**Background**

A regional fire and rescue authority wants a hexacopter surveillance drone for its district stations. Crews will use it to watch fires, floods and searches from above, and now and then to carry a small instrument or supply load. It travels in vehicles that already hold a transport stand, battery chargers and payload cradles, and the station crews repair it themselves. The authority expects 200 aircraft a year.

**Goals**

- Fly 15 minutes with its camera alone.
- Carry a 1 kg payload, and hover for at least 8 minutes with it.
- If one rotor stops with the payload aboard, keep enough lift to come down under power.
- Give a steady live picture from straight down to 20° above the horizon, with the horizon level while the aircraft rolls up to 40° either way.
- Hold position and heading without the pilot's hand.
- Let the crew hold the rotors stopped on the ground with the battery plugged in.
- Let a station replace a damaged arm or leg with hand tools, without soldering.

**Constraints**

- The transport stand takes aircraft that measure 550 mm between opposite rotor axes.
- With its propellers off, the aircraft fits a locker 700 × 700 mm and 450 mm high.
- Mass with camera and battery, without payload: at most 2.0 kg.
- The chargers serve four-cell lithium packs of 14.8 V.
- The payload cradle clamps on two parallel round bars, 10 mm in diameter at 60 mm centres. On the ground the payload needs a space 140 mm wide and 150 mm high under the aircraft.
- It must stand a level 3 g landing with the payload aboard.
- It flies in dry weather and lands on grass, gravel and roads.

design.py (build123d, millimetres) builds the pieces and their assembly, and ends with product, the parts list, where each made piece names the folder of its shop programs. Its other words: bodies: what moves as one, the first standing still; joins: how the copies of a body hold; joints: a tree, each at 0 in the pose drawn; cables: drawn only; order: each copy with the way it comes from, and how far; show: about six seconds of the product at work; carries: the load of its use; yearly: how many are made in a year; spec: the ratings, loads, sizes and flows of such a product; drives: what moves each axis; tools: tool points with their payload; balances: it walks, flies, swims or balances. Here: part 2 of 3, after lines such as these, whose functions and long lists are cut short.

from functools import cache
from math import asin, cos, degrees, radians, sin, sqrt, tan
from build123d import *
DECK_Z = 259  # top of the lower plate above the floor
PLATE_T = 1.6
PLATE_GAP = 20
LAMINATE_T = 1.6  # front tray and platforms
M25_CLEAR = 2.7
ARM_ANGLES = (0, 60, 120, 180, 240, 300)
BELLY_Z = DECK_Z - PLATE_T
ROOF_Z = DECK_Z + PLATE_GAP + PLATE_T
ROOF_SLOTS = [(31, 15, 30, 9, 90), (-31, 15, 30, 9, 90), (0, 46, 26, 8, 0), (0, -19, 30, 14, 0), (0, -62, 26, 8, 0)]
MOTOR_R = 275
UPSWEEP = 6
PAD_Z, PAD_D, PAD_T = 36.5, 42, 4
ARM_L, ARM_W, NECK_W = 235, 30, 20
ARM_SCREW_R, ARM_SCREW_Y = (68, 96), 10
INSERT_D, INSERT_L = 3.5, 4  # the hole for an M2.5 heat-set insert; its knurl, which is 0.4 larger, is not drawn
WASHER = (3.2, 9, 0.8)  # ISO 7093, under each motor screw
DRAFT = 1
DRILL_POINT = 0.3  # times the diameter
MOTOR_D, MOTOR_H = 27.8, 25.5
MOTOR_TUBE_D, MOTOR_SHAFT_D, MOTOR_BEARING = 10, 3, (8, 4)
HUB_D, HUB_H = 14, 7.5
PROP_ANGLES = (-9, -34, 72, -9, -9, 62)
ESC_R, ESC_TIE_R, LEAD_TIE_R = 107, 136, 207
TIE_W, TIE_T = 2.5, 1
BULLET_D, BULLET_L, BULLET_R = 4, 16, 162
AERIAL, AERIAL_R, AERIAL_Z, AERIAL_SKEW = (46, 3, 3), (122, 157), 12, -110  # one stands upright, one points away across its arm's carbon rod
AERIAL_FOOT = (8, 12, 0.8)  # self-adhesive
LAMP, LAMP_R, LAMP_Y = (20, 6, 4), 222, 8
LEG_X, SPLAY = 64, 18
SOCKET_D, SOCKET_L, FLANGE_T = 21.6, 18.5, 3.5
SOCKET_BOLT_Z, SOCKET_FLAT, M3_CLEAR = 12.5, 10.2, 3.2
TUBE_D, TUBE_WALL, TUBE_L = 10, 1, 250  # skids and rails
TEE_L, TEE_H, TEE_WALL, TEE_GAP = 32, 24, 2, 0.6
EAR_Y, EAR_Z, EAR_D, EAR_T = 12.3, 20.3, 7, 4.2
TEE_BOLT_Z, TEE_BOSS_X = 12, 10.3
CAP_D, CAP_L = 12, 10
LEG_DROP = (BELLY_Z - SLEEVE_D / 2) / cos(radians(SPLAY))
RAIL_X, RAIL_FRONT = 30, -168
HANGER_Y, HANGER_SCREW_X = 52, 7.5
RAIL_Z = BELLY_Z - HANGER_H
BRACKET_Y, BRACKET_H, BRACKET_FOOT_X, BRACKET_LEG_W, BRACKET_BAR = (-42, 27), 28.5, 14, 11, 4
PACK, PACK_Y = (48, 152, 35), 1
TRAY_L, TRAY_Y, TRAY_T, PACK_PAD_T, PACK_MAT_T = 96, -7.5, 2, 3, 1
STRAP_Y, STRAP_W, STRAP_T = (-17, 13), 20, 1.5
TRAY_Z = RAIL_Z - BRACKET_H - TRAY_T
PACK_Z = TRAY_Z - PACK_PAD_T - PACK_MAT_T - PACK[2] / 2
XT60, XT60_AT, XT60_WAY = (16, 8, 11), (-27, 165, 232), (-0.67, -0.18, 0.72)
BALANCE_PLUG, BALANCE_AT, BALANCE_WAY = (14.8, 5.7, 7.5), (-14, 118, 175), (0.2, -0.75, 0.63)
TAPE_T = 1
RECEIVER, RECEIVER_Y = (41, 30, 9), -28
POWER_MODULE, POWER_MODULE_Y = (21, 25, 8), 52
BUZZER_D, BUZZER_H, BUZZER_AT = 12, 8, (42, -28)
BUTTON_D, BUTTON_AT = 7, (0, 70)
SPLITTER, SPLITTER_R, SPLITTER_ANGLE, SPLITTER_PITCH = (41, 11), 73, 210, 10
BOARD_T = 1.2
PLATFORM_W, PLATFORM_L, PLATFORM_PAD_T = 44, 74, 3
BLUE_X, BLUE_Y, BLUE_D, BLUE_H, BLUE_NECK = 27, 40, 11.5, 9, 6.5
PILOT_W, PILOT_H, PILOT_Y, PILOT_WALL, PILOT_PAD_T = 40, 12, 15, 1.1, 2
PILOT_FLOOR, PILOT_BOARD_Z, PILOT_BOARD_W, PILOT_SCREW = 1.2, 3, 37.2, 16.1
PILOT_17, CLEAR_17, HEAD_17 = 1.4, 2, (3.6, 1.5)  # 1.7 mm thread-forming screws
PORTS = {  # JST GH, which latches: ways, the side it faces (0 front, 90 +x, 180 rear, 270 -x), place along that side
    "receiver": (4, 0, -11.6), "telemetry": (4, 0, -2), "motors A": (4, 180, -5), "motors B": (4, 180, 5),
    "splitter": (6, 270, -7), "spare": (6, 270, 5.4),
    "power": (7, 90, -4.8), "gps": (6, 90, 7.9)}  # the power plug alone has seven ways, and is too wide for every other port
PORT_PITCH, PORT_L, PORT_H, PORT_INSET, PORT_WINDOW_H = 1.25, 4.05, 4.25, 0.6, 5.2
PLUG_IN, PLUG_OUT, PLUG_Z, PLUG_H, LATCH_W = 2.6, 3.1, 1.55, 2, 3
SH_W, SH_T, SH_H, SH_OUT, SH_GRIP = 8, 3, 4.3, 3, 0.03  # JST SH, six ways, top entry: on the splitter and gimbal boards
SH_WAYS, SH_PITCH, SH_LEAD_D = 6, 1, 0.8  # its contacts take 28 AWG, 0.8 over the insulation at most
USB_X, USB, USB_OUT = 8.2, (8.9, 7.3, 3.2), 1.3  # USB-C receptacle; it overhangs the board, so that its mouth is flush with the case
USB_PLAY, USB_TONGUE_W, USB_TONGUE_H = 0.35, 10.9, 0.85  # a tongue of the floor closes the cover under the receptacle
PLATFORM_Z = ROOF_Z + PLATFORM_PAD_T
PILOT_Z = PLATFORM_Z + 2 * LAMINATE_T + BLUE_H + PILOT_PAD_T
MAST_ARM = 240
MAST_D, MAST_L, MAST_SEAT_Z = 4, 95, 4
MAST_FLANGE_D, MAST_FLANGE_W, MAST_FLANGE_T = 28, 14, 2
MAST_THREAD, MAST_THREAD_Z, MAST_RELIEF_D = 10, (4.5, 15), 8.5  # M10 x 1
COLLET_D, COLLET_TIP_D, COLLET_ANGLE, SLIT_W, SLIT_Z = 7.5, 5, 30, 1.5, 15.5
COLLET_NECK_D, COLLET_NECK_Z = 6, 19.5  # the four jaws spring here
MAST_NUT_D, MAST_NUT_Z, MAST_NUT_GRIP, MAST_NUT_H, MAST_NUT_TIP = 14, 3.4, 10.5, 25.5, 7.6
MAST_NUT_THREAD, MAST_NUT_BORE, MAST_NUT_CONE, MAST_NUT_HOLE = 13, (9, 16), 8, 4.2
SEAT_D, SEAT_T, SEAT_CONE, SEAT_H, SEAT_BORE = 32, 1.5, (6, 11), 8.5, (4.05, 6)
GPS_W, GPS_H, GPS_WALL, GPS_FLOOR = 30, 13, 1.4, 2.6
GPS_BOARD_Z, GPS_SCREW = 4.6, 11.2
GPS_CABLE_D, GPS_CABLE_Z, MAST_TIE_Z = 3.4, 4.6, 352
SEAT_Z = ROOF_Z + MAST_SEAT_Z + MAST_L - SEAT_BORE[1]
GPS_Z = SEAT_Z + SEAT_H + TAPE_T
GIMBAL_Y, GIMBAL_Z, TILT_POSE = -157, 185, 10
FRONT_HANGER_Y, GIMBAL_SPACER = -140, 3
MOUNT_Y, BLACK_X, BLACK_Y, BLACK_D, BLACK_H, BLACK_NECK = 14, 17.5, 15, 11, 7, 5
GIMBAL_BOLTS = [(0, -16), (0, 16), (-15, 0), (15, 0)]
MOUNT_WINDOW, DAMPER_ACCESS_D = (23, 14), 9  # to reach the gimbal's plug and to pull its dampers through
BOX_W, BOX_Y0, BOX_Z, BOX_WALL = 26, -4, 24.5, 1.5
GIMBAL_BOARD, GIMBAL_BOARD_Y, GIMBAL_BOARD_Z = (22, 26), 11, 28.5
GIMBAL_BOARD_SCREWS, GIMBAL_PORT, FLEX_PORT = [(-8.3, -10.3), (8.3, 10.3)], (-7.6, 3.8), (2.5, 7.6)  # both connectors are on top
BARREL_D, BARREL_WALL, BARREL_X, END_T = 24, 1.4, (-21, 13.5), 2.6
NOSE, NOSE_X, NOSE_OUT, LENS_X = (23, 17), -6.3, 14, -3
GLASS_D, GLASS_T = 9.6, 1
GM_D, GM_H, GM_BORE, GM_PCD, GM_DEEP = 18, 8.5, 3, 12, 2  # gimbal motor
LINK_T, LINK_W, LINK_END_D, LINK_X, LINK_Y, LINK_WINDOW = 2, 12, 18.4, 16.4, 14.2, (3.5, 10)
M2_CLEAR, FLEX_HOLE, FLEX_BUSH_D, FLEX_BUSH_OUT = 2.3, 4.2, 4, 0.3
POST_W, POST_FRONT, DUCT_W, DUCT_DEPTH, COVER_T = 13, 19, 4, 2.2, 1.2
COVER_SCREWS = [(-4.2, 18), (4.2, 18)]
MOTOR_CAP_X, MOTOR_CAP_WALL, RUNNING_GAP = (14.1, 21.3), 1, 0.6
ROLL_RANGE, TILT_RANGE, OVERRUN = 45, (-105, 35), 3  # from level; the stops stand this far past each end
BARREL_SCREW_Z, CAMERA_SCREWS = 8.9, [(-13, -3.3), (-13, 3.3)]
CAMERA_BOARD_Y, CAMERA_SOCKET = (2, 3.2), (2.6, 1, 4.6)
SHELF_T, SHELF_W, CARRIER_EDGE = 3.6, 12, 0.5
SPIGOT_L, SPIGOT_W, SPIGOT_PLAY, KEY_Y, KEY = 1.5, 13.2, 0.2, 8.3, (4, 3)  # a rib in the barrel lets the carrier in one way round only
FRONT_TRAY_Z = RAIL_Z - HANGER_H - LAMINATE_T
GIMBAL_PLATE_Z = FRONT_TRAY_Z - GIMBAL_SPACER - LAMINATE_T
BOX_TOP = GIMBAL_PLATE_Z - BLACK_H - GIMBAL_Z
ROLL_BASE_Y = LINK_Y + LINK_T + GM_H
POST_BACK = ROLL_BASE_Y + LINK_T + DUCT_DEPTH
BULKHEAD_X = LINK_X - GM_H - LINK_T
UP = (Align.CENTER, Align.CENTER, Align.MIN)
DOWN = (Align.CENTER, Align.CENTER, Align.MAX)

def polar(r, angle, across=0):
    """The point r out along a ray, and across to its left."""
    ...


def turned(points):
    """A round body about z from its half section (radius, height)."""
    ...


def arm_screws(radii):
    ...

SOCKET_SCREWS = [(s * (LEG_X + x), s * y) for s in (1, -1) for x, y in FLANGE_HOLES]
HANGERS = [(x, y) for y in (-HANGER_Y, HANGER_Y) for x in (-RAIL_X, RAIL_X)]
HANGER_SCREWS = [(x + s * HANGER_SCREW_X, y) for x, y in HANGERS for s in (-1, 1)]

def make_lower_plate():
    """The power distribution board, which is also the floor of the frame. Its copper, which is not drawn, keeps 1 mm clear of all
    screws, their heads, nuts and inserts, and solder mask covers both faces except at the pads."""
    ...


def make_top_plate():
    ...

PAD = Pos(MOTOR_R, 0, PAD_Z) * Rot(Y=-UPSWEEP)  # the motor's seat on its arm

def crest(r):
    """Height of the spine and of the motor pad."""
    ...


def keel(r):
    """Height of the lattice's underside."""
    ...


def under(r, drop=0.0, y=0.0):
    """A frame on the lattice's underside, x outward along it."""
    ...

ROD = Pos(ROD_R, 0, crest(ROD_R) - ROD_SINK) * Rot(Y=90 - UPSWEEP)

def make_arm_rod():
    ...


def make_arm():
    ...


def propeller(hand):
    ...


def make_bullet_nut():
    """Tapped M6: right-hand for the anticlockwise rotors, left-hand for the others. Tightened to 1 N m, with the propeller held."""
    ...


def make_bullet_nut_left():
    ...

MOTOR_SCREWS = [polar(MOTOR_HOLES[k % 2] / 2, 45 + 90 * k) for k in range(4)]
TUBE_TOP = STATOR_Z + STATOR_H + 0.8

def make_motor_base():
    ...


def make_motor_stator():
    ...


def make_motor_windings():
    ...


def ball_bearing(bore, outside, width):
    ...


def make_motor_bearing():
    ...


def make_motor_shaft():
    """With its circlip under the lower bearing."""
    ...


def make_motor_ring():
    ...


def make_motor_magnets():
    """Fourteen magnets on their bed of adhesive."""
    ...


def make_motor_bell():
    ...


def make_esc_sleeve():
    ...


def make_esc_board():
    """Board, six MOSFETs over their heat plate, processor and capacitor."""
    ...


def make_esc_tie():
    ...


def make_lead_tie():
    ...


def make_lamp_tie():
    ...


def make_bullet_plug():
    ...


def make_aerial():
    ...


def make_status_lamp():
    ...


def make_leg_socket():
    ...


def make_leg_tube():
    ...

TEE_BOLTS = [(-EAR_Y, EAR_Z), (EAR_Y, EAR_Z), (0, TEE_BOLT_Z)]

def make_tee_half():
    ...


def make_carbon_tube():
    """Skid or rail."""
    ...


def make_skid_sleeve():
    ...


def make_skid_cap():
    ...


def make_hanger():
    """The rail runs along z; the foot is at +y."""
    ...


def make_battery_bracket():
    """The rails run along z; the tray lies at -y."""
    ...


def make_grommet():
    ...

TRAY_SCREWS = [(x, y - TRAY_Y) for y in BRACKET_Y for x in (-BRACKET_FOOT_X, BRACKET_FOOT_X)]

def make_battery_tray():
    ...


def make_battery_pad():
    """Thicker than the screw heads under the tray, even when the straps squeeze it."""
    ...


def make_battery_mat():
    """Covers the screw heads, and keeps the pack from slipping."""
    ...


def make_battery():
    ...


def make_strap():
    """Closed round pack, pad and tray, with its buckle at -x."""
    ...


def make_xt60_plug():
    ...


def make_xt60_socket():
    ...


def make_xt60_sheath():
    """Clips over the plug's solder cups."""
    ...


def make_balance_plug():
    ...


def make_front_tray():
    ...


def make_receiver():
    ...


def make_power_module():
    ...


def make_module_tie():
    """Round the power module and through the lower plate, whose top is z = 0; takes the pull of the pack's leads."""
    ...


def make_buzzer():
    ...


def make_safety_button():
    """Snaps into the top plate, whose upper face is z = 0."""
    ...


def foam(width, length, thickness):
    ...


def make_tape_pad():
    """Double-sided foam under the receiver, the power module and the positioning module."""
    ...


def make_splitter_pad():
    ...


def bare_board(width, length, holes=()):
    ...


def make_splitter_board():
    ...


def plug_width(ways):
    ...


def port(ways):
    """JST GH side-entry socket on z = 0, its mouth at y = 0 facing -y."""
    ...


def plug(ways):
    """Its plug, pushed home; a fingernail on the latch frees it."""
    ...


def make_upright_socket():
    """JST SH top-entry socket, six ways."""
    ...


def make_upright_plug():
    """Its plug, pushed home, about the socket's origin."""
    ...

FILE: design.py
# ======================================================================== Autopilot
BLUE_DAMPERS = [(x, y) for y in (-BLUE_Y, BLUE_Y) for x in (-BLUE_X, BLUE_X)]
PILOT_POST, *PILOT_SCREWS = [(x, y) for y in (-PILOT_SCREW, PILOT_SCREW) for x in (-PILOT_SCREW, PILOT_SCREW)]  # no screw under the receiver's port
PILOT_TOP = PILOT_BOARD_Z + BOARD_T
WINDOW_Y, WINDOW = ROOF_SLOTS[3][1], ROOF_SLOTS[3][2:4]  # for the leads of the front ports


def port_place(name):
    """A socket's place on the autopilot's board."""
    _, side, along = PORTS[name]
    return Rot(Z=side) * Pos(along, PORT_INSET - PILOT_BOARD_W / 2, BOARD_T)


def make_platform_plate():
    with BuildPart() as plate:
        with BuildSketch() as plan:
            Rectangle(PLATFORM_W, PLATFORM_L)
            for x, y in BLUE_DAMPERS:
                SlotCenterPoint((0.8 * x, 0.85 * y), (x, y), 14)
            fillet(plan.vertices().filter_by(lambda v: abs(abs(v.X) - PLATFORM_W / 2) < 0.01 or abs(abs(v.Y) - PLATFORM_L / 2) < 0.01), 4)
            with Locations((0, WINDOW_Y)):
                SlotOverall(*WINDOW, mode=Mode.SUBTRACT)
        extrude(amount=LAMINATE_T)
        with Locations(*BLUE_DAMPERS):
            Hole(BLUE_NECK / 2)
    return plate.part


def make_platform_pad():
    with BuildPart() as pad:
        with BuildSketch():
            RectangleRounded(PLATFORM_W, PLATFORM_L - 4, 3)
            with Locations((0, WINDOW_Y)):
                SlotOverall(*WINDOW, mode=Mode.SUBTRACT)
        extrude(amount=PLATFORM_PAD_T)
    return pad.part


def make_autopilot_pad():
    return foam(PILOT_W - 2, PILOT_W - 2, PILOT_PAD_T)


def damper(d, height, neck):
    """A hollow rubber ball, buttoned into a plate at each end; z = 0 midway."""
    half, rim = height / 2, neck / 2 + 1.3
    end = [(rim, half), (neck / 2, half), (neck / 2, half + LAMINATE_T), (rim, half + LAMINATE_T), (rim - 0.5, half + LAMINATE_T + 1.6), (neck / 2 - 1.2, half + LAMINATE_T + 1.6), (neck / 2 - 1.2, half - 1)]
    with BuildPart() as ball:
        with BuildSketch(Plane.XZ):
            with BuildLine():
                Polyline(*end)
                Polyline(*[(r, -z) for r, z in end])
                ThreePointArc(end[0], (d / 2, 0), (rim, -half))
                ThreePointArc(end[-1], (d / 2 - 1.5, 0), (end[-1][0], -end[-1][1]))
            make_face()
        revolve(axis=Axis.Z)
    return ball.part


def make_blue_damper():
    return damper(BLUE_D, BLUE_H, BLUE_NECK)


def make_black_damper():
    return damper(BLACK_D, BLACK_H, BLACK_NECK)


def case_floor(width, wall, thickness, board_z, screws):
    """The floor of a small case, with a post under its board at each screw and the screw heads sunk."""
    with BuildPart() as floor:
        with BuildSketch():
            RectangleRounded(width, width, 2)
        extrude(amount=thickness)
        with Locations(*screws):
            Cylinder(width / 2 - wall - abs(screws[0][0]) - 0.25, board_z, align=UP)
            Cylinder(HEAD_17[0] / 2, HEAD_17[1], align=UP, mode=Mode.SUBTRACT)
            Hole(CLEAR_17 / 2)
    return floor.part


def case_cover(width, wall, z0, z1, board_top, screws):
    """Its cover, with a boss at each screw that presses the board onto the posts."""
    with BuildPart() as cover:
        with BuildSketch(Plane.XY.offset(z0)):
            RectangleRounded(width, width, 2)
        extrude(amount=z1 - z0)
        chamfer(cover.edges().group_by(Axis.Z)[-1], 0.6)
        with BuildSketch(Plane.XY.offset(z0)):
            RectangleRounded(width - 2 * wall, width - 2 * wall, 0.8)
        extrude(amount=z1 - z0 - wall, mode=Mode.SUBTRACT)
        with BuildSketch(Plane.XY.offset(board_top)):
            reach = width / 2 - wall - abs(screws[0][0]) + 0.4
            with Locations(*[(x * (1 + (reach - 2.1) / 2 / abs(x)), y * (1 + (reach - 2.1) / 2 / abs(y))) for x, y in screws]):
                RectangleRounded(reach + 2.1, reach + 2.1, 1.2)
            with Locations(*screws):
                Circle(PILOT_17 / 2, mode=Mode.SUBTRACT)
        extrude(amount=z1 - wall - board_top)
    return cover.part


def usb_window():
    """The opening round the USB receptacle, on the case's front."""
    with BuildSketch(Plane.XZ.offset(PILOT_W / 2)) as window:
        with Locations((USB_X, PILOT_TOP + USB[2] / 2)):
            SlotOverall(USB[0] + 2 * USB_PLAY, USB[2] + 2 * USB_PLAY)
    return window.sketch


def make_autopilot_floor():
    plate, window = case_floor(PILOT_W, PILOT_WALL, PILOT_FLOOR, PILOT_BOARD_Z, PILOT_SCREWS), usb_window()
    with BuildPart() as floor:
        add(plate)
        with Locations(PILOT_POST):
            Cylinder(2, PILOT_BOARD_Z, align=UP)
        with Locations((USB_X, -PILOT_W / 2)):
            Box(USB_TONGUE_W, PILOT_WALL, PILOT_TOP + USB_TONGUE_H, align=(Align.CENTER, Align.MIN, Align.MIN))
        extrude(window, -PILOT_WALL, mode=Mode.SUBTRACT)
    return floor.part


def make_autopilot_cover():
    shell, window = case_cover(PILOT_W, PILOT_WALL, PILOT_FLOOR, PILOT_H, PILOT_TOP, PILOT_SCREWS), usb_window()
    with BuildPart() as cover:
        add(shell)
        for name, (ways, _, _) in PORTS.items():
            with Locations(Pos(Z=PILOT_BOARD_Z) * port_place(name)):
                Box(plug_width(ways) + 0.6, PLUG_OUT, PORT_WINDOW_H, align=(Align.CENTER, Align.MAX, Align.MIN), mode=Mode.SUBTRACT)
        extrude(window, -PILOT_WALL, mode=Mode.SUBTRACT)
        with Locations((USB_X, -PILOT_W / 2)):
            Box(USB_TONGUE_W + 0.4, PILOT_WALL, PILOT_TOP + USB_TONGUE_H + 0.2, align=(Align.CENTER, Align.MIN, Align.MIN), mode=Mode.SUBTRACT)
    return cover.part


def make_autopilot_board():
    return bare_board(PILOT_BOARD_W, PILOT_BOARD_W, PILOT_SCREWS)


def make_usb_socket():
    with BuildPart() as socket:
        with BuildSketch(Plane.XZ):
            with Locations((0, USB[2] / 2)):
                RectangleRounded(USB[0], USB[2], 1.2)
        extrude(amount=-USB[1])
        with BuildSketch(Plane.XZ):
            with Locations((0, USB[2] / 2)):
                SlotOverall(8.3, 2.5)
                Rectangle(6.7, 0.7, mode=Mode.SUBTRACT)
        extrude(amount=-6.2, mode=Mode.SUBTRACT)
    return socket.part


# ======================================================================== Mast and positioning module
GPS_SCREWS = [(x, y) for y in (-GPS_SCREW, GPS_SCREW) for x in (-GPS_SCREW, GPS_SCREW)]


def collet_z(d):
    """Height above the top plate at which the nut's cone has this diameter."""
    return MAST_NUT_Z + MAST_NUT_BORE[1] + (MAST_NUT_BORE[0] - d) / 2 / tan(radians(COLLET_ANGLE))


def make_mast_foot():
    r, (low, high), top = MAST_THREAD / 2, MAST_THREAD_Z, collet_z(COLLET_TIP_D)
    with BuildPart() as foot:
        add(turned([(0, 0), (MAST_FLANGE_D / 2, 0), (MAST_FLANGE_D / 2, MAST_FLANGE_T), (MAST_RELIEF_D / 2, MAST_FLANGE_T), (MAST_RELIEF_D / 2, low), (r, low), (r, high - 0.75),
                    (r - 0.75, high), (COLLET_NECK_D / 2, high), (COLLET_NECK_D / 2, COLLET_NECK_Z), (COLLET_D / 2, COLLET_NECK_Z), (COLLET_D / 2, collet_z(COLLET_D)),
                    (COLLET_TIP_D / 2, top), (MAST_D / 2, top), (MAST_D / 2, MAST_SEAT_Z), (0, MAST_SEAT_Z - DRILL_POINT * MAST_D)]))
        Box(MAST_FLANGE_W, 2 * MAST_FLANGE_D, 2 * top, align=UP, mode=Mode.INTERSECT)
        with Locations((0, -ARM_SCREW_Y), (0, ARM_SCREW_Y)):
            Hole(M25_CLEAR / 2)
        with Locations((0, 0, SLIT_Z)):
            Box(MAST_THREAD, SLIT_W, top, align=UP, mode=Mode.SUBTRACT)
            Box(SLIT_W, MAST_THREAD, top, align=UP, mode=Mode.SUBTRACT)
    return foot.part


def make_mast_nut():
    r, (bore, deep), hole = MAST_NUT_D / 2, MAST_NUT_BORE, MAST_NUT_HOLE / 2
    with BuildPart() as nut:
        add(turned([(MAST_THREAD / 2, 0), (r - 0.5, 0), (r, 0.5), (r, MAST_NUT_GRIP), (MAST_NUT_TIP / 2, MAST_NUT_H), (hole, MAST_NUT_H),
                    (hole, collet_z(MAST_NUT_HOLE) - MAST_NUT_Z), (MAST_NUT_CONE / 2, collet_z(MAST_NUT_CONE) - MAST_NUT_Z),
                    (MAST_NUT_CONE / 2, deep + DRILL_POINT * (bore - MAST_NUT_CONE)), (bore / 2, deep), (bore / 2, MAST_NUT_THREAD), (MAST_THREAD / 2, MAST_NUT_THREAD)]))
    return nut.part


def make_mast_rod():
    with BuildPart() as rod:
        Cylinder(MAST_D / 2, MAST_L, align=UP)
    return rod.part


def make_mast_seat():
    (bore, deep), under_disc = SEAT_BORE, SEAT_H - SEAT_T
    with BuildPart() as seat:
        add(turned([(bore / 2, 0), (SEAT_CONE[0] / 2, 0), (SEAT_CONE[1] / 2, under_disc), (SEAT_D / 2, under_disc), (SEAT_D / 2, SEAT_H), (0, SEAT_H),
                    (0, deep + DRILL_POINT * bore), (bore / 2, deep)]))
    return seat.part


def make_mast_tie():
    """Round the rod and the cable behind it."""
    r, far = MAST_D / 2, MAST_D / 2 + GPS_CABLE_D + 0.6
    with BuildPart() as strap:
        with BuildSketch():
            with Locations((0, (far - r) / 2)):
                SlotOverall(far + r + 2 * TIE_T, MAST_D + 2 * TIE_T, rotation=90)
            with Locations((-r - 1.6, 0)):
                RectangleRounded(3.2, 4.4, 0.8)
            with Locations((0, (far - r) / 2)):
                SlotOverall(far + r, MAST_D, rotation=90, mode=Mode.SUBTRACT)
        extrude(amount=TIE_W / 2, both=True)
    return strap.part


def make_gps_floor():
    return case_floor(GPS_W, GPS_WALL, GPS_FLOOR, GPS_BOARD_Z, GPS_SCREWS)


def make_gps_cover():
    shell = case_cover(GPS_W, GPS_WALL, GPS_FLOOR, GPS_H, GPS_BOARD_Z + BOARD_T, GPS_SCREWS)
    with BuildPart() as cover:
        add(shell)
        with BuildSketch(Plane.XZ.offset(-GPS_W / 2)):  # the cable leaves at the back
            with Locations((0, GPS_CABLE_Z - 2)):
                SlotCenterToCenter(4, GPS_CABLE_D + 0.4, rotation=90)
        extrude(amount=GPS_WALL, mode=Mode.SUBTRACT)
    return cover.part


def make_gnss_module():
    """Receiver and compass on a board, under an 18 mm ceramic patch."""
    board = bare_board(GPS_W - 2 * GPS_WALL - 0.6, GPS_W - 2 * GPS_WALL - 0.6, GPS_SCREWS)
    with BuildPart() as module:
        add(board)
        with BuildSketch(Plane.XY.offset(BOARD_T)):
            RectangleRounded(17.6, 17.6, 2)
        extrude(amount=4)
        Box(12, 10, 1.6, align=DOWN)
    return module.part


# ======================================================================== Gimbal
GM_SCREWS = [polar(GM_PCD / 2, 45 + 90 * k) for k in range(4)]
BLACK_DAMPERS = [(x, y) for y in (-BLACK_Y, BLACK_Y) for x in (-BLACK_X, BLACK_X)]
BARREL_R, BARREL_BORE_R = BARREL_D / 2, BARREL_D / 2 - BARREL_WALL
LUG_R, LUG_HALF, STOP_HALF = GM_D / 2 + 0.5, 12, 8  # radius and half angles of the tilt stop; the cap's lugs pass beside the link
POCKET_R = LINK_END_D / 2 + RUNNING_GAP


def sector(r0, r1, start, end):
    """Part of a ring, between two angles."""
    with BuildSketch() as part:
        with BuildLine():
            ThreePointArc(polar(r0, start), polar(r0, (start + end) / 2), polar(r0, end))
            ThreePointArc(polar(r1, start), polar(r1, (start + end) / 2), polar(r1, end))
            Line(polar(r0, start), polar(r1, start))
            Line(polar(r0, end), polar(r1, end))
        make_face()
    return part.sketch


def make_gimbal_plate():
    with BuildPart() as plate:
        with BuildSketch():
            RectangleRounded(2 * BLACK_X + 12, 2 * BLACK_Y + 12, 6)
            SlotOverall(*MOUNT_WINDOW, mode=Mode.SUBTRACT)
        extrude(amount=LAMINATE_T)
        with Locations(*BLACK_DAMPERS):
            Hole(BLACK_NECK / 2)
        with Locations(*GIMBAL_BOLTS):
            Hole(M25_CLEAR / 2)
    return plate.part


def post_outline():
    """The post seen from behind: a neck that ends in the roll motor's drum."""
    with BuildSketch() as post:
        Circle(BARREL_R)
        Rectangle(POST_W, BOX_Z, align=(Align.CENTER, Align.MIN))
        fillet(post.vertices().filter_by_position(Axis.Y, 5, BARREL_R), 6)
    return post.sketch


def make_gimbal_base():
    """The tray of the control board, hung on four dampers, with the post that holds the roll motor."""
    rear, rim, post = POST_BACK + BOX_WALL, LINK_Y + LINK_T + 0.5, post_outline()
    stop = ROLL_RANGE + OVERRUN + degrees(asin(LINK_W / 2 / POCKET_R))  # half the opening in which the link swings
    lugs = sector(POCKET_R, BARREL_R, stop, 360 - stop)
    with BuildPart() as base:
        with BuildSketch(Plane.XY.offset(BOX_Z)):
            with Locations((0, (BOX_Y0 + rear) / 2)):
                RectangleRounded(BOX_W, rear - BOX_Y0, 2.5)
        extrude(amount=BOX_TOP - BOX_Z)
        fillet(base.edges().group_by(Axis.Z)[0], 1)
        with BuildSketch(Plane.XY.offset(BOX_TOP)):
            with Locations((0, MOUNT_Y)), GridLocations(0, 2 * BLACK_Y, 1, 2):
                SlotCenterToCenter(2 * BLACK_X, BLACK_NECK + 6)
                with GridLocations(2 * BLACK_X, 0, 2, 1):
                    Circle(BLACK_NECK / 2, mode=Mode.SUBTRACT)
        extrude(amount=-LAMINATE_T)
        extrude(Plane.XZ.offset(-POST_FRONT) * post, POST_BACK - POST_FRONT, dir=(0, 1, 0))
        with BuildSketch(Plane.XZ.offset(-rim)):
            Circle(BARREL_R)
        extrude(amount=rim - POST_FRONT)
        extrude(Plane.XZ.offset(-rim) * lugs, LINK_T + 1, dir=(0, -1, 0))
        with BuildSketch(Plane.XY.offset(BOX_Z + BOX_WALL)):
            with Locations((0, (BOX_Y0 + rear) / 2)):
                RectangleRounded(BOX_W - 2 * BOX_WALL, rear - BOX_Y0 - 2 * BOX_WALL, 1)
        extrude(amount=BOX_TOP, mode=Mode.SUBTRACT)
        with Locations((0, BOX_Y0, GIMBAL_BOARD_Z)):  # service opening in front
            Box(15, 8, BOX_TOP, align=UP, mode=Mode.SUBTRACT)
        with Locations(*[(x, GIMBAL_BOARD_Y + y, BOX_Z + 0.5) for x, y in GIMBAL_BOARD_SCREWS]):
            Cylinder(2.2, GIMBAL_BOARD_Z - BOX_Z - 0.5, align=UP)
            Cylinder(PILOT_17 / 2, 2 * (GIMBAL_BOARD_Z - BOX_Z), mode=Mode.SUBTRACT)  # the pilots run through the floor
        with BuildSketch(Plane.XZ.offset(-rim)):  # the motor's pocket
            Circle(POCKET_R)
        extrude(amount=rim - ROLL_BASE_Y, mode=Mode.SUBTRACT)
        with BuildSketch(Plane.XZ.offset(-POST_BACK)):  # room for screw heads and leads
            Circle(BARREL_R - 2.4)
            Rectangle(DUCT_W, BOX_Z + BOX_WALL + 1, align=(Align.CENTER, Align.MIN))
        extrude(amount=DUCT_DEPTH, mode=Mode.SUBTRACT)
        with BuildSketch(Plane.XZ.offset(-POST_BACK)):
            Circle(FLEX_HOLE / 2)
            with Locations(*GM_SCREWS):
                Circle(M2_CLEAR / 2)
            with Locations((0, GM_PCD / 2 + 1)):  # for the roll motor's own lead
                SlotOverall(3.6, 1.6)
            with Locations(*COVER_SCREWS):
                Circle(PILOT_17 / 2)
        extrude(amount=5, mode=Mode.SUBTRACT)
    return base.part


def make_post_cover():
    post = post_outline()
    with BuildPart() as cover:
        with BuildSketch(Plane.XZ.offset(-POST_BACK)):
            add(post)
            with Locations((0, BOX_Z - 0.3)):
                Rectangle(BOX_W, 2, align=(Align.CENTER, Align.MIN), mode=Mode.SUBTRACT)
            with Locations(*COVER_SCREWS):
                Circle(CLEAR_17 / 2, mode=Mode.SUBTRACT)
        extrude(amount=-COVER_T)
        chamfer(cover.faces().sort_by(Axis.Y)[-1].outer_wire().edges(), 0.4)
        extrude(Plane.XZ.offset(-POST_BACK) * sector(BARREL_R - 3.6, BARREL_R - 2.65, 120, 420), 1, dir=(0, -1, 0))  # locating rim
    return cover.part


def make_gimbal_board():
    return bare_board(*GIMBAL_BOARD, GIMBAL_BOARD_SCREWS)


def make_gimbal_link():
    """Bent from sheet: the roll motor's bell behind it, the tilt motor's base inside its other end."""
    x1, y1 = LINK_X + LINK_T, LINK_Y + LINK_T
    with BuildPart() as link:
        with BuildSketch() as plan:
            Polygon((0, LINK_Y), (LINK_X, LINK_Y), (LINK_X, 0), (x1, 0), (x1, y1), (0, y1), align=None)
            fillet(plan.vertices().sort_by_distance((LINK_X, LINK_Y, 0))[0], LINK_T)
            fillet(plan.vertices().sort_by_distance((x1, y1, 0))[0], 2 * LINK_T)
        extrude(amount=LINK_W / 2, both=True)
        for plane in (Plane.XZ.offset(-y1), Plane.YZ.offset(LINK_X)):
            with BuildSketch(plane):
                Circle(LINK_END_D / 2)
            extrude(amount=LINK_T)
            with BuildSketch(plane):
                Circle(FLEX_HOLE / 2)
                with Locations(*GM_SCREWS):
                    Circle(M2_CLEAR / 2)
            extrude(amount=LINK_T, mode=Mode.SUBTRACT)
        with Locations((LINK_WINDOW[1], LINK_WINDOW[1], 0)):  # the leads cross from the inside to the outside here
            Box(x1, y1, LINK_WINDOW[0], align=(Align.MIN, Align.MIN, Align.CENTER), mode=Mode.SUBTRACT)
    return link.part


def make_motor_cap():
    """Closes the tilt motor's end of the barrel; two of the motor's screws hold it."""
    (x0, x1), seat = MOTOR_CAP_X, LINK_X + LINK_T
    past = LUG_HALF + OVERRUN + STOP_HALF
    lugs = [sector(LUG_R, BARREL_R - 0.5, 180 - a - STOP_HALF, 180 - a + STOP_HALF) for a in (TILT_RANGE[0] - past, TILT_RANGE[1] + past)]
    with BuildPart() as cap:
        with BuildSketch(Plane.YZ.offset(x0)):
            Circle(BARREL_R)
        extrude(amount=x1 - x0)
        fillet(cap.edges().group_by(Axis.X)[-1], 1.2)
        with BuildSketch(Plane.YZ.offset(x0)):
            Circle(BARREL_R - MOTOR_CAP_WALL)
            Rectangle(BARREL_D, LINK_W + 0.6, align=(Align.MIN, Align.CENTER))
        extrude(amount=x1 - x0 - COVER_T, mode=Mode.SUBTRACT)
        for lug in lugs:  # tilt stops
            extrude(Plane.YZ.offset(x0) * lug, LINK_X - x0 - 0.4, dir=(1, 0, 0))
        with BuildSketch(Plane.YZ.offset(seat)):
            with Locations(*GM_SCREWS[::2]):
                Circle(3.2)
        extrude(amount=x1 - seat - 0.5)
        with Locations(Plane.YZ.offset(x1)), Locations(*GM_SCREWS[::2]):
            CounterBoreHole(M2_CLEAR / 2, 2.2, x1 - seat - 1, x1 - seat)
    return cap.part


def make_camera_barrel():
    """Drawn level, looking along -y."""
    x0, x1 = BARREL_X[0] + END_T, BARREL_X[1]
    lug, root = (sector(LUG_R, r, 180 - LUG_HALF, 180 + LUG_HALF) for r in (BARREL_R - MOTOR_CAP_WALL - RUNNING_GAP, BARREL_BORE_R + 0.2))
    with BuildPart() as barrel:
        with BuildSketch(Plane.YZ.offset(x0)):
            Circle(BARREL_R)
        extrude(amount=x1 - x0)
        with BuildSketch(Plane.XZ.offset(6)):
            with Locations((NOSE_X, 0)):
                SlotOverall(NOSE[0] + 1, NOSE[1] + 1)
        extrude(amount=NOSE_OUT - 6, taper=7)
        with BuildSketch(Plane.XZ.offset(NOSE_OUT)):  # the sunken face, and the bezel that stands in it
            with Locations((NOSE_X, 0)):
                SlotOverall(NOSE[0] - 3.4, NOSE[1] - 3.4)
            with Locations((LENS_X, 0)):
                Circle(GLASS_D / 2 + 1, mode=Mode.SUBTRACT)
        extrude(amount=-0.6, mode=Mode.SUBTRACT)
        with Locations(Plane.XZ.offset(NOSE_OUT)), Locations((LENS_X, 0)):
            CounterBoreHole(GLASS_D / 2 - 0.8, GLASS_D / 2 + 0.1, GLASS_T + 0.2, 6)
        with BuildSketch(Plane.YZ.offset(x0)):
            Circle(BARREL_BORE_R)
            with Locations((0, BARREL_SCREW_Z + 1), (0, -BARREL_SCREW_Z - 1)):
                SlotCenterToCenter(2, 4, rotation=90, mode=Mode.SUBTRACT)
        extrude(amount=BULKHEAD_X - x0, mode=Mode.SUBTRACT)
        with Locations((x0, KEY_Y + SPIGOT_PLAY, 0)):
            Box(KEY[0], BARREL_R - 1 - KEY_Y, KEY[1], align=(Align.MIN, Align.MIN, Align.CENTER))
        with BuildSketch(Plane.YZ.offset(x0)):
            with Locations((0, BARREL_SCREW_Z), (0, -BARREL_SCREW_Z)):
                Circle(PILOT_17 / 2)
        extrude(amount=5, mode=Mode.SUBTRACT)
        with BuildSketch(Plane.YZ.offset(x1)):  # the tilt motor's pocket
            Circle(BARREL_BORE_R)
        extrude(amount=BULKHEAD_X + LINK_T - x1, mode=Mode.SUBTRACT)
        extrude(Plane.YZ.offset(x1) * root, x1 - BULKHEAD_X - LINK_T, dir=(-1, 0, 0))
        extrude(Plane.YZ.offset(x1) * lug, 2.3, dir=(1, 0, 0))  # tilt stop
        with BuildSketch(Plane.YZ.offset(BULKHEAD_X)):
            Circle(FLEX_HOLE / 2)
            with Locations(*GM_SCREWS):
                Circle(M2_CLEAR / 2)
        extrude(amount=LINK_T, mode=Mode.SUBTRACT)
        with Locations(Rot(X=-58) * Pos(NOSE_X, -BARREL_R, 0)):  # shallow slot above the nose
            Box(12, 1, 2, mode=Mode.SUBTRACT)
    return barrel.part


def spigot_outline():
    """Seen along the barrel: flats clear its screw bosses, and one its key."""
    with BuildSketch() as spigot:
        Circle(BARREL_BORE_R - SPIGOT_PLAY)
        with Locations((KEY_Y, 0)):
            Rectangle(BARREL_D, SPIGOT_W, align=(Align.MAX, Align.CENTER), mode=Mode.INTERSECT)
    return spigot.sketch

def make_camera_carrier():
    """The barrel's end and the camera's heat sink: the module lies on its shelf in thermal paste, and its face in the rotors' wash."""
    x0, x1, spigot = BARREL_X[0], BARREL_X[0] + END_T, spigot_outline()
    with BuildPart() as carrier:
        with BuildSketch(Plane.YZ.offset(x0)):
            Circle(BARREL_R)
        extrude(amount=END_T)
        chamfer(carrier.edges().group_by(Axis.X)[0], CARRIER_EDGE)
        extrude(Plane.YZ.offset(x1) * spigot, SPIGOT_L, dir=(1, 0, 0))
        with Locations((x1, CAMERA_BOARD_Y[1], 0)):
            Box(-x1, SHELF_T, SHELF_W, align=(Align.MIN, Align.MIN, Align.CENTER))
        with Locations(Plane.XZ.offset(-CAMERA_BOARD_Y[1])), Locations(*CAMERA_SCREWS):
            Hole(1, SHELF_T)  # M2
        with Locations(Plane.ZY.offset(-x0)), Locations((BARREL_SCREW_Z, 0), (-BARREL_SCREW_Z, 0)):
            CounterBoreHole(CLEAR_17 / 2, HEAD_17[0] / 2, HEAD_17[1], END_T)
    return carrier.part


def make_camera_module():
    """Image sensor and inertial sensor on their board, with lens holder and lens, and a socket for the flexible circuit."""
    front, back = CAMERA_BOARD_Y
    with BuildPart() as module:
        with BuildSketch(Plane.XZ.offset(-back)):
            with Locations((-6.5, 0)):
                RectangleRounded(19, SHELF_W, 1)
            with Locations(*CAMERA_SCREWS):
                Circle(M2_CLEAR / 2, mode=Mode.SUBTRACT)
        extrude(amount=back - front)
        with Locations(Plane.XZ.offset(-front)), Locations((LENS_X, 0)):
            Box(8.5, 8.5, 5, align=UP)
            Cylinder(3.5, 11.4, align=UP)
        with Locations((LENS_X, front - 11.4 - 3.4, 0)):
            Sphere(4.2, mode=Mode.SUBTRACT)
        with Locations((3, back, 0)):
            Box(*CAMERA_SOCKET, align=(Align.MAX, Align.MIN, Align.CENTER))
    return module.part


def make_camera_glass():
    with BuildPart() as glass:
        Cylinder(GLASS_D / 2, GLASS_T, align=UP)
    return glass.part


# The gimbal motor is bought: its base stands on z = 0, its bell faces up.
def make_gimbal_motor_base():
    with BuildPart() as base:
        add(turned([(3.5, 0), (GM_D / 2, 0), (GM_D / 2, GM_DEEP), (4, GM_DEEP), (4, 6.2), (3.5, 6.2), (3.5, 4.2), (3, 4.2), (3, 2.2), (3.5, 2.2)]))
        with Locations(*GM_SCREWS):
            Hole(1)
    return base.part


def make_gimbal_motor_windings():
    with BuildPart() as stator:
        with BuildSketch(Plane.XY.offset(GM_DEEP + 0.7)):
            Circle(7)
            with PolarLocations(6.5, 9):
                Rectangle(3.2, 0.7, mode=Mode.SUBTRACT)
            Circle(4, mode=Mode.SUBTRACT)
        extrude(amount=3.1)
    return stator.part


def make_gimbal_motor_bearing():
    return ball_bearing(4.04, 7, 2)


def make_gimbal_motor_bell():
    """With its magnet ring and hollow shaft."""
    r, roof = GM_D / 2, GM_H - GM_DEEP
    with BuildPart() as bell:
        add(turned([(GM_BORE / 2, 0.1), (2.3, 0.1), (2.3, 0.15), (2, 0.15), (2, roof), (7.3, roof), (7.3, GM_DEEP + 0.3), (r, GM_DEEP + 0.3), (r, GM_H), (GM_BORE / 2, GM_H)]))
        with Locations((0, 0, GM_H)), Locations(*GM_SCREWS):
            Cylinder(1, GM_DEEP, align=DOWN, mode=Mode.SUBTRACT)
    return bell.part


# ======================================================================== Standard parts
def cap_screw(d, length):
    """ISO 4762."""
    head, key = {2.5: (4.5, 2), 3: (5.5, 2.5)}[d]
    with BuildPart() as screw:
        add(turned([(0, -length), (0.38 * d, -length), (d / 2, 0.12 * d - length), (d / 2, 0), (head / 2, 0), (head / 2, 0.9 * d), (head / 2 - 0.1 * d, d), (0, d)]))
        with BuildSketch(Plane.XY.offset(d)):
            RegularPolygon(key / 2, 6, major_radius=False)
        extrude(amount=-0.55 * d, mode=Mode.SUBTRACT)
    return screw.part


def pan_screw(d, length, forming=False):
    """ISO 7045, or a thread-forming screw with the same head."""
    head, high = {1.7: (3.2, 1.4), 2: (4, 1.6), 2.2: (4.2, 1.8)}[d]
    tip = [(0.1 * d, -length), (d / 2, 0.8 * d - length)] if forming else [(0.38 * d, -length), (d / 2, 0.12 * d - length)]
    with BuildPart() as screw:
        add(turned([(0, -length), *tip, (d / 2, 0), (head / 2, 0), (head / 2, 0.5 * high), (0.32 * head, high), (0, high)]))
        with BuildSketch(Plane.XY.offset(high)):
            Rectangle(0.5 * head, 0.12 * head)
            Rectangle(0.12 * head, 0.5 * head)
        extrude(amount=-0.55 * high, mode=Mode.SUBTRACT)
    return screw.part


def lock_nut(d):
    """ISO 10511, with its nylon insert."""
    flats, hexagon, high = {2.5: (5, 2, 2.75), 3: (5.5, 2.4, 4)}[d]
    with BuildPart() as nut:
        with BuildSketch():
            RegularPolygon(flats / 2, 6, major_radius=False)
        extrude(amount=hexagon)
        add(turned([(0, hexagon), (0.47 * flats, hexagon), (0.4 * flats, high), (0, high)]))
        Hole(d / 2)
    return nut.part


def bush(bore, outside, z0, z1):
    """A heat-set insert, a washer, a spacer or a sleeve."""
    with BuildPart() as ring:
        add(turned([(bore / 2, z0), (outside / 2, z0), (outside / 2, z1), (bore / 2, z1)]))
    return ring.part


# ======================================================================== Places
FLIP = Rot(X=180)
ARMS = [Rot(Z=a) * Pos(Z=DECK_Z) for a in ARM_ANGLES]
PADS = [arm * PAD for arm in ARMS]
ROTORS = [pad * Rot(Z=turn - a) for pad, turn, a in zip(PADS, PROP_ANGLES, ARM_ANGLES)]
CCW, CW = ROTORS[0::2], ROTORS[1::2]
ARM_TOP_HOLES = [(r, y) for r in ARM_SCREW_R for y in (-ARM_SCREW_Y, ARM_SCREW_Y)]
MAST_SCREWS = [polar(ARM_SCREW_R[1], MAST_ARM, y) for y in (-ARM_SCREW_Y, ARM_SCREW_Y)]
ROOF_SCREWS = [at for at in arm_screws(ARM_SCREW_R) if at not in MAST_SCREWS]
BULLET_Y = [k * (BULLET_D + 1.5) for k in (-1, 0, 1)]
AERIAL_SIDE = ARM_W / 2 - (crest(MOTOR_R + PAD_D / 2) + 0.5 - AERIAL_Z) * tan(radians(DRAFT))
AERIALS = [ARMS[1] * Pos(AERIAL_R[0], AERIAL_SIDE, AERIAL_Z) * Rot(X=-DRAFT) * Plane((0, 0, 0), x_dir=(0, 0, 1), z_dir=(0, 1, 0)).location,
           ARMS[2] * Pos(AERIAL_R[1], 0, crest(AERIAL_R[1])) * Rot(Y=-UPSWEEP) * Rot(Z=AERIAL_SKEW) * Pos(X=-AERIAL_FOOT[0] / 2)]
LAMP_AT = ARMS[2] * under(LAMP_R, y=LAMP_Y) * FLIP

LEGS = [Rot(Z=a) * Pos(LEG_X, 0, BELLY_Z) * Rot(Y=-SPLAY) for a in (0, 180)]
TEES = [leg * Pos(Z=-LEG_DROP) for leg in LEGS]
SKID_ENDS = [tee * Rot(X=a) for tee in TEES for a in (90, -90)]
CROSS_BOLTS = [leg * Pos(Z=-SOCKET_BOLT_Z) * Rot(X=a) for leg, a in zip(LEGS, (90, -90))]  # heads to the front

RAIL_HANGERS = [Pos(x, y, RAIL_Z) * Rot(X=90) for x, y in HANGERS] + [Pos(x, FRONT_HANGER_Y, RAIL_Z) * Rot(X=-90) for x in (-RAIL_X, RAIL_X)]
BRACKETS = [Pos(0, y, RAIL_Z) * Rot(X=90) for y in BRACKET_Y]
XT60_PLACE = Plane(XT60_AT, x_dir=Vector(0, 1, 0).cross(Vector(XT60_WAY)), z_dir=XT60_WAY).location
BALANCE_PLACE = Plane(BALANCE_AT, x_dir=Vector(0, 0, 1).cross(Vector(BALANCE_WAY)), z_dir=BALANCE_WAY).location

SPLITTER_AT = Pos(*polar(SPLITTER_R, SPLITTER_ANGLE), DECK_Z + TAPE_T) * Rot(Z=SPLITTER_ANGLE + 90)
SPLITTER_PORTS = [Pos((k - 1.5) * SPLITTER_PITCH, -2.2, BOARD_T) for k in range(4)]  # lamp, autopilot, button, buzzer
PILOT = Pos(0, PILOT_Y, PILOT_Z)
PILOT_BOARD = PILOT * Pos(Z=PILOT_BOARD_Z)
USB_PLACE = Pos(USB_X, -PILOT_BOARD_W / 2 - USB_OUT, BOARD_T)
MAST_X, MAST_Y = polar(ARM_SCREW_R[1], MAST_ARM)
MAST = Pos(MAST_X, MAST_Y, ROOF_Z)
GPS = Pos(MAST_X, MAST_Y, GPS_Z)

GIMBAL = Pos(0, GIMBAL_Y, GIMBAL_Z)
CAMERA = GIMBAL * Rot(X=-TILT_POSE)
MOUNT = Pos(0, GIMBAL_Y + MOUNT_Y)
GIMBAL_BOARD_AT = GIMBAL * Pos(0, GIMBAL_BOARD_Y, GIMBAL_BOARD_Z)
GIMBAL_PORT_PLACE = Pos(*GIMBAL_PORT, BOARD_T) * Rot(Z=90)
GM_BASES = [GIMBAL * Pos(Y=ROLL_BASE_Y) * Rot(X=90), GIMBAL * Pos(X=LINK_X) * Rot(Y=-90)]
GM_BELLS = [GM_BASES[0], CAMERA * Pos(X=LINK_X) * Rot(Y=-90)]

SOCKETS = {ways: [PILOT_BOARD * port_place(name) for name in PORTS if PORTS[name][0] == ways] for ways in (4, 6, 7)}
PLUGGED = {4: (0, 2, 3), 6: (0, 2), 7: (0,)}  # the telemetry and spare ports stay free
UPRIGHTS = [*[SPLITTER_AT * at for at in SPLITTER_PORTS], GIMBAL_BOARD_AT * GIMBAL_PORT_PLACE]

if __name__ == "__main__":
    arm, rod, insert = make_arm(), make_arm_rod(), bush(2.5, INSERT_D, -INSERT_L, 0)
    m25x6, m25x8, m25x10, m25x12, m25x25 = (cap_screw(2.5, length) for length in (6, 8, 10, 12, 25))
    m3x8, m3x25, nut25, nut3, m2x4, m2x5 = cap_screw(3, 8), cap_screw(3, 25), lock_nut(2.5), lock_nut(3), pan_screw(2, 4), pan_screw(2, 5)
    st22x8, st17x5, st17x8 = pan_screw(2.2, 8, True), pan_screw(1.7, 5, True), pan_screw(1.7, 8, True)
    motor_base, stator, windings, bearing = make_motor_base(), make_motor_stator(), make_motor_windings(), make_motor_bearing()
    shaft, ring, magnets, bell = make_motor_shaft(), make_motor_ring(), make_motor_magnets(), make_motor_bell()
    prop_ccw, prop_cw, nut_right, nut_left = propeller(1), propeller(-1), make_bullet_nut(), make_bullet_nut_left()
    esc_sleeve, esc_board, esc_tie, lead_tie, bullet, aerial = make_esc_sleeve(), make_esc_board(), make_esc_tie(), make_lead_tie(), make_bullet_plug(), make_aerial()
    socket, leg, tee, tube, sleeve, cap = make_leg_socket(), make_leg_tube(), make_tee_half(), make_carbon_tube(), make_skid_sleeve(), make_skid_cap()
    washer, flex_bush = bush(*WASHER[:2], 0, WASHER[2]), bush(GM_BORE, FLEX_BUSH_D, 0, FLEX_BUSH_OUT + LINK_T)
    hanger, bracket, grommet, strap, tape = make_hanger(), make_battery_bracket(), make_grommet(), make_strap(), make_tape_pad()
    platform, blue, black, spacer = make_platform_plate(), make_blue_damper(), make_black_damper(), bush(2.7, 5, 0, GIMBAL_SPACER)
    port4, port6, plug4, plug6, upright, upright_plug = port(4), port(6), plug(4), plug(6), make_upright_socket(), make_upright_plug()
    gm_base, gm_windings, gm_bearing, gm_bell = make_gimbal_motor_base(), make_gimbal_motor_windings(), make_gimbal_motor_bearing(), make_gimbal_motor_bell()

    assembly = Compound(children=[
        Pos(Z=BELLY_Z) * make_lower_plate(),  # Lower plate-1
        Pos(Z=ROOF_Z - PLATE_T) * make_top_plate(),  # Top plate-1
        *[at * arm for at in ARMS],  # Arm
        *[at * ROD * rod for at in ARMS],  # Arm rod
        *[at * Pos(r, y, PLATE_GAP) * insert for at in ARMS for r, y in ARM_TOP_HOLES],  # Insert
        *[at * Pos(r, y) * FLIP * insert for at in ARMS for r, y in ARM_TOP_HOLES[2:]],  # Insert
        *[Pos(*at, BELLY_Z) * FLIP * m25x6 for at in arm_screws(ARM_SCREW_R[1:])],  # Frame screw
        *[Pos(*at, ROOF_Z) * m25x6 for at in ROOF_SCREWS],  # Frame screw

        *[at * motor_base for at in PADS],  # Motor base
        *[at * stator for at in PADS],  # Motor stator
        *[at * windings for at in PADS],  # Motor windings
        *[at * Pos(Z=z) * bearing for at in PADS for z in (0, TUBE_TOP - MOTOR_BEARING[1])],  # Motor bearing
        *[at * shaft for at in ROTORS],  # Motor shaft
        *[at * ring for at in ROTORS],  # Motor flux ring
        *[at * magnets for at in ROTORS],  # Motor magnets
        *[at * bell for at in CCW],  # Motor bell CCW
        *[at * bell for at in CW],  # Motor bell CW
        *[at * Pos(*hole, -PAD_T) * FLIP * washer for at in PADS for hole in MOTOR_SCREWS],  # Motor washer
        *[at * Pos(*hole, -PAD_T - WASHER[2]) * FLIP * m3x8 for at in PADS for hole in MOTOR_SCREWS],  # Motor screw
        *[at * Pos(Z=MOTOR_H) * prop_ccw for at in CCW],  # Propeller CCW
        *[at * Pos(Z=MOTOR_H) * prop_cw for at in CW],  # Propeller CW
        *[at * Pos(Z=MOTOR_H + HUB_H) * nut_right for at in CCW],  # Bullet nut silver
        *[at * Pos(Z=MOTOR_H + HUB_H) * nut_left for at in CW],  # Bullet nut black
        *[at * under(ESC_R) * esc_sleeve for at in ARMS],  # Speed controller sleeve
        *[at * under(ESC_R) * esc_board for at in ARMS],  # Speed controller board
        *[at * Pos(ESC_TIE_R, 0, keel(ESC_TIE_R)) * esc_tie for at in ARMS],  # Controller tie
        *[at * Pos(LEAD_TIE_R, 0, keel(LEAD_TIE_R)) * lead_tie for at in ARMS],  # Lead tie
        *[at * under(BULLET_R, BULLET_D / 2, y) * Rot(Y=90) * bullet for at in ARMS for y in BULLET_Y],  # Bullet plug
        *[at * aerial for at in AERIALS],  # Aerial
        LAMP_AT * make_status_lamp(),  # Status lamp-1
        ARMS[2] * Pos(LAMP_R, 0, keel(LAMP_R)) * make_lamp_tie(),  # Lamp tie-1

        *[at * socket for at in LEGS],  # Leg socket
        *[Pos(*at, BELLY_Z - FLANGE_T) * FLIP * m25x10 for at in SOCKET_SCREWS],  # Socket bolt
        *[Pos(*at, DECK_Z) * nut25 for at in SOCKET_SCREWS],  # Nut M2.5
        *[at * leg for at in LEGS],  # Leg tube
        *[at * Pos(Z=SOCKET_FLAT) * m3x25 for at in CROSS_BOLTS],  # Leg bolt
        *[at * FLIP * Pos(Z=SOCKET_FLAT) * nut3 for at in CROSS_BOLTS],  # Nut M3
        *[at * Rot(Z=a) * tee for at in TEES for a in (0, 180)],  # Tee half
        *[at * Pos(EAR_T, y, z) * Rot(Y=90) * m25x12 for at in TEES for y, z in TEE_BOLTS[:2]],  # Tee screw
        *[at * Pos(TEE_BOSS_X, 0, TEE_BOLT_Z) * Rot(Y=90) * m25x25 for at in TEES],  # Tee bolt
        *[at * Pos(-x, y, z) * Rot(Y=-90) * nut25 for at in TEES for x, (y, z) in zip((EAR_T, EAR_T, TEE_BOSS_X), TEE_BOLTS)],  # Nut M2.5
        *[at * Rot(X=90) * tube for at in TEES],  # Skid tube
        *[at * Pos(Z=TEE_L / 2) * sleeve for at in SKID_ENDS],  # Skid sleeve
        *[at * Pos(Z=TUBE_L / 2 - CAP_L + 1.2) * cap for at in SKID_ENDS],  # Skid cap

        *[Pos(x, RAIL_FRONT + TUBE_L / 2, RAIL_Z) * Rot(X=90) * tube for x in (-RAIL_X, RAIL_X)],  # Rail
        *[at * hanger for at in RAIL_HANGERS],  # Hanger
        *[at * bracket for at in BRACKETS],  # Battery bracket
        *[at * grommet for at in RAIL_HANGERS],  # Grommet
        *[at * Pos(X=x) * grommet for at in BRACKETS for x in (-RAIL_X, RAIL_X)],  # Grommet
        *[Pos(*at, DECK_Z) * st22x8 for at in HANGER_SCREWS],  # Hanger screw
        *[Pos(x + s * HANGER_SCREW_X, FRONT_HANGER_Y, FRONT_TRAY_Z) * FLIP * st22x8 for x in (-RAIL_X, RAIL_X) for s in (-1, 1)],  # Hanger screw
        *[Pos(x, y + TRAY_Y, TRAY_Z) * FLIP * st22x8 for x, y in TRAY_SCREWS],  # Hanger screw
        Pos(0, TRAY_Y, TRAY_Z) * make_battery_tray(),  # Battery tray-1
        Pos(0, TRAY_Y, TRAY_Z - PACK_PAD_T) * make_battery_pad(),  # Battery pad-1
        Pos(0, TRAY_Y, PACK_Z + PACK[2] / 2) * make_battery_mat(),  # Battery mat-1
        Pos(0, PACK_Y, PACK_Z) * make_battery(),  # Battery-1
        *[Pos(0, y, PACK_Z + (PACK_MAT_T + PACK_PAD_T + TRAY_T) / 2) * strap for y in STRAP_Y],  # Strap
        XT60_PLACE * make_xt60_plug(),  # XT60 plug-1
        XT60_PLACE * make_xt60_sheath(),  # XT60 sheath-1
        XT60_PLACE * make_xt60_socket(),  # XT60 socket-1
        BALANCE_PLACE * make_balance_plug(),  # Balance plug-1

        *[Pos(0, y, DECK_Z) * tape for y in (RECEIVER_Y, POWER_MODULE_Y)],  # Tape pad
        Pos(0, RECEIVER_Y, DECK_Z + TAPE_T) * make_receiver(),  # Receiver-1
        Pos(0, POWER_MODULE_Y, DECK_Z + TAPE_T) * make_power_module(),  # Power module-1
        Pos(0, POWER_MODULE_Y, DECK_Z) * Rot(Z=90) * make_module_tie(),  # Module tie-1
        Pos(*BUZZER_AT, DECK_Z) * make_buzzer(),  # Buzzer-1
        Pos(*BUTTON_AT, ROOF_Z) * make_safety_button(),  # Safety button-1
        SPLITTER_AT * Pos(Z=-TAPE_T) * make_splitter_pad(),  # Splitter pad-1
        SPLITTER_AT * make_splitter_board(),  # Splitter board-1
        *[at * upright for at in UPRIGHTS],  # Upright socket
        *[at * upright_plug for at in UPRIGHTS],  # Upright plug

        Pos(Z=ROOF_Z) * make_platform_pad(),  # Platform pad-1
        *[Pos(Z=PLATFORM_Z + z) * platform for z in (0, LAMINATE_T + BLUE_H)],  # Platform plate
        *[Pos(*at, PLATFORM_Z + LAMINATE_T + BLUE_H / 2) * blue for at in BLUE_DAMPERS],  # Blue damper
        PILOT * Pos(Z=-PILOT_PAD_T) * make_autopilot_pad(),  # Autopilot pad-1
        PILOT * make_autopilot_floor(),  # Autopilot floor-1
        PILOT_BOARD * make_autopilot_board(),  # Autopilot board-1
        PILOT * make_autopilot_cover(),  # Autopilot cover-1
        *[PILOT * Pos(*at, HEAD_17[1]) * FLIP * st17x8 for at in PILOT_SCREWS],  # Case screw
        PILOT_BOARD * USB_PLACE * make_usb_socket(),  # USB socket-1
        *[at * port4 for at in SOCKETS[4]],  # Socket 4-way
        *[at * port6 for at in SOCKETS[6]],  # Socket 6-way
        SOCKETS[7][0] * port(7),  # Socket 7-way-1
        *[SOCKETS[4][k] * plug4 for k in PLUGGED[4]],  # Plug 4-way
        *[SOCKETS[6][k] * plug6 for k in PLUGGED[6]],  # Plug 6-way
        SOCKETS[7][0] * plug(7),  # Plug 7-way-1

        MAST * Rot(Z=MAST_ARM) * make_mast_foot(),  # Mast foot-1
        *[Pos(*at, ROOF_Z + MAST_FLANGE_T) * m25x8 for at in MAST_SCREWS],  # Flange screw
        MAST * Pos(Z=MAST_NUT_Z) * make_mast_nut(),  # Mast nut-1
        MAST * Pos(Z=MAST_SEAT_Z) * make_mast_rod(),  # Mast rod-1
        Pos(MAST_X, MAST_Y, MAST_TIE_Z) * make_mast_tie(),  # Mast tie-1
        Pos(MAST_X, MAST_Y, SEAT_Z) * make_mast_seat(),  # Mast seat-1
        GPS * Pos(Z=-TAPE_T) * tape,  # Tape pad-3
        GPS * make_gps_floor(),  # GPS floor-1
        GPS * Pos(Z=GPS_BOARD_Z) * make_gnss_module(),  # GNSS module-1
        GPS * make_gps_cover(),  # GPS cover-1
        *[GPS * Pos(*at, HEAD_17[1]) * FLIP * st17x8 for at in GPS_SCREWS],  # Case screw

        MOUNT * Pos(Z=FRONT_TRAY_Z) * make_front_tray(),  # Front tray-1
        MOUNT * Pos(Z=GIMBAL_PLATE_Z) * make_gimbal_plate(),  # Gimbal plate-1
        *[MOUNT * Pos(*at, GIMBAL_PLATE_Z + LAMINATE_T) * spacer for at in GIMBAL_BOLTS],  # Spacer
        *[MOUNT * Pos(*at, GIMBAL_PLATE_Z) * FLIP * m25x10 for at in GIMBAL_BOLTS],  # Gimbal bolt
        *[MOUNT * Pos(*at, FRONT_TRAY_Z + LAMINATE_T) * Rot(Z=30) * nut25 for at in GIMBAL_BOLTS],  # Nut M2.5
        *[MOUNT * Pos(*at, GIMBAL_PLATE_Z - BLACK_H / 2) * black for at in BLACK_DAMPERS],  # Black damper
        GIMBAL * make_gimbal_base(),  # Gimbal base-1
        GIMBAL_BOARD_AT * make_gimbal_board(),  # Gimbal board-1
        GIMBAL * make_post_cover(),  # Post cover-1
        *[at * gm_base for at in GM_BASES],  # Gimbal motor base
        *[at * gm_windings for at in GM_BASES],  # Gimbal motor windings
        *[at * Pos(Z=z) * gm_bearing for at in GM_BASES for z in (0.2, 4.2)],  # Gimbal motor bearing
        *[at * gm_bell for at in GM_BELLS],  # Gimbal motor bell
        GIMBAL * make_gimbal_link(),  # Gimbal link-1
        *[at * flex_bush for at in (GM_BASES[0] * Pos(Z=GM_H), GM_BASES[1] * FLIP)],  # Lead bush
        GIMBAL * make_motor_cap(),  # Motor cap-1
        *[GM_BASES[0] * Pos(*at, -LINK_T) * FLIP * m2x4 for at in GM_SCREWS],  # Gimbal screw
        *[bell_at * Pos(*at, GM_H + LINK_T) * m2x4 for bell_at in GM_BELLS for at in GM_SCREWS],  # Gimbal screw
        *[GIMBAL * Pos(LINK_X + LINK_T, *at) * Rot(Y=90) * m2x4 for at in GM_SCREWS[1::2]],  # Gimbal screw
        *[GIMBAL * Pos(LINK_X + LINK_T + 1, *at) * Rot(Y=90) * m2x5 for at in GM_SCREWS[::2]],  # Cap screw
        CAMERA * make_camera_barrel(),  # Camera barrel-1
        CAMERA * make_camera_carrier(),  # Camera carrier-1
        CAMERA * make_camera_module(),  # Camera module-1
        CAMERA * Pos(LENS_X, GLASS_T + 0.2 - NOSE_OUT) * Rot(X=90) * make_camera_glass(),  # Camera glass-1
        *[GIMBAL_BOARD_AT * Pos(*at, BOARD_T) * st17x5 for at in GIMBAL_BOARD_SCREWS],  # Small screw
        *[GIMBAL * Pos(x, POST_BACK + COVER_T, z) * Rot(X=-90) * st17x5 for x, z in COVER_SCREWS],  # Small screw
        *[CAMERA * Pos(x, CAMERA_BOARD_Y[0], z) * Rot(X=90) * m2x5 for x, z in CAMERA_SCREWS],  # Camera screw
        *[CAMERA * Pos(BARREL_X[0] + HEAD_17[1], 0, z) * Rot(Y=-90) * st17x5 for z in (-BARREL_SCREW_Z, BARREL_SCREW_Z)],  # Small screw
    ])


# ======================================================================== Cables
def spot(place, x=0.0, y=0.0, z=0.0):
    return (place * Pos(x, y, z)).position


def way(place, x=0.0, y=0.0, z=0.0):
    return [round(v, 4) for v in spot(place, x, y, z) - place.position]


def cable(d, colour, corners, bodies=None, radius=0.0):
    """A lead along straight runs, bent at each corner to a little over three diameters, or toward the radius given where there is room."""
    corners, bodies = [Vector(p) for p in corners], bodies or ["frame"] * len(corners)
    runs = [b - a for a, b in zip(corners, corners[1:])]
    through = [(bodies[0], corners[0], runs[0])]
    for body, at, come, go in zip(bodies[1:], corners[1:], runs, runs[1:]):
        turn = tan(radians(come.get_angle(go) / 2))
        back = max(3.2 * d * turn, min(radius * turn, 0.45 * come.length, 0.45 * go.length))
        through += [(body, at - come.normalized() * back, come), (body, at + go.normalized() * back, go)] if back > 0.2 else [(body, at, come)]
    through.append((bodies[-1], corners[-1], runs[-1]))
    return {"d": d, "finish": f"{colour} rubber", "through": [[body, [round(v, 2) for v in at], [round(v, 3) for v in to.normalized()]] for body, at, to in through]}


def from_port(name, out, across=0.0):
    """The back of a plug in the autopilot, and the corner at which its lead turns down."""
    at = PILOT_BOARD * port_place(name)
    return spot(at, across, -PLUG_OUT, PLUG_Z), spot(at, across, -PLUG_OUT - out, PLUG_Z)


def from_upright(at, out, pin=None):
    """The top of an upright plug, at one pin or amid them all, and the corner above it."""
    across = (pin - (SH_WAYS + 1) / 2) * SH_PITCH if pin else 0
    return spot(at, across, 0, SH_H + SH_OUT), spot(at, across, 0, SH_H + SH_OUT + out)


def down(point, z):
    return point.X, point.Y, DECK_Z + z
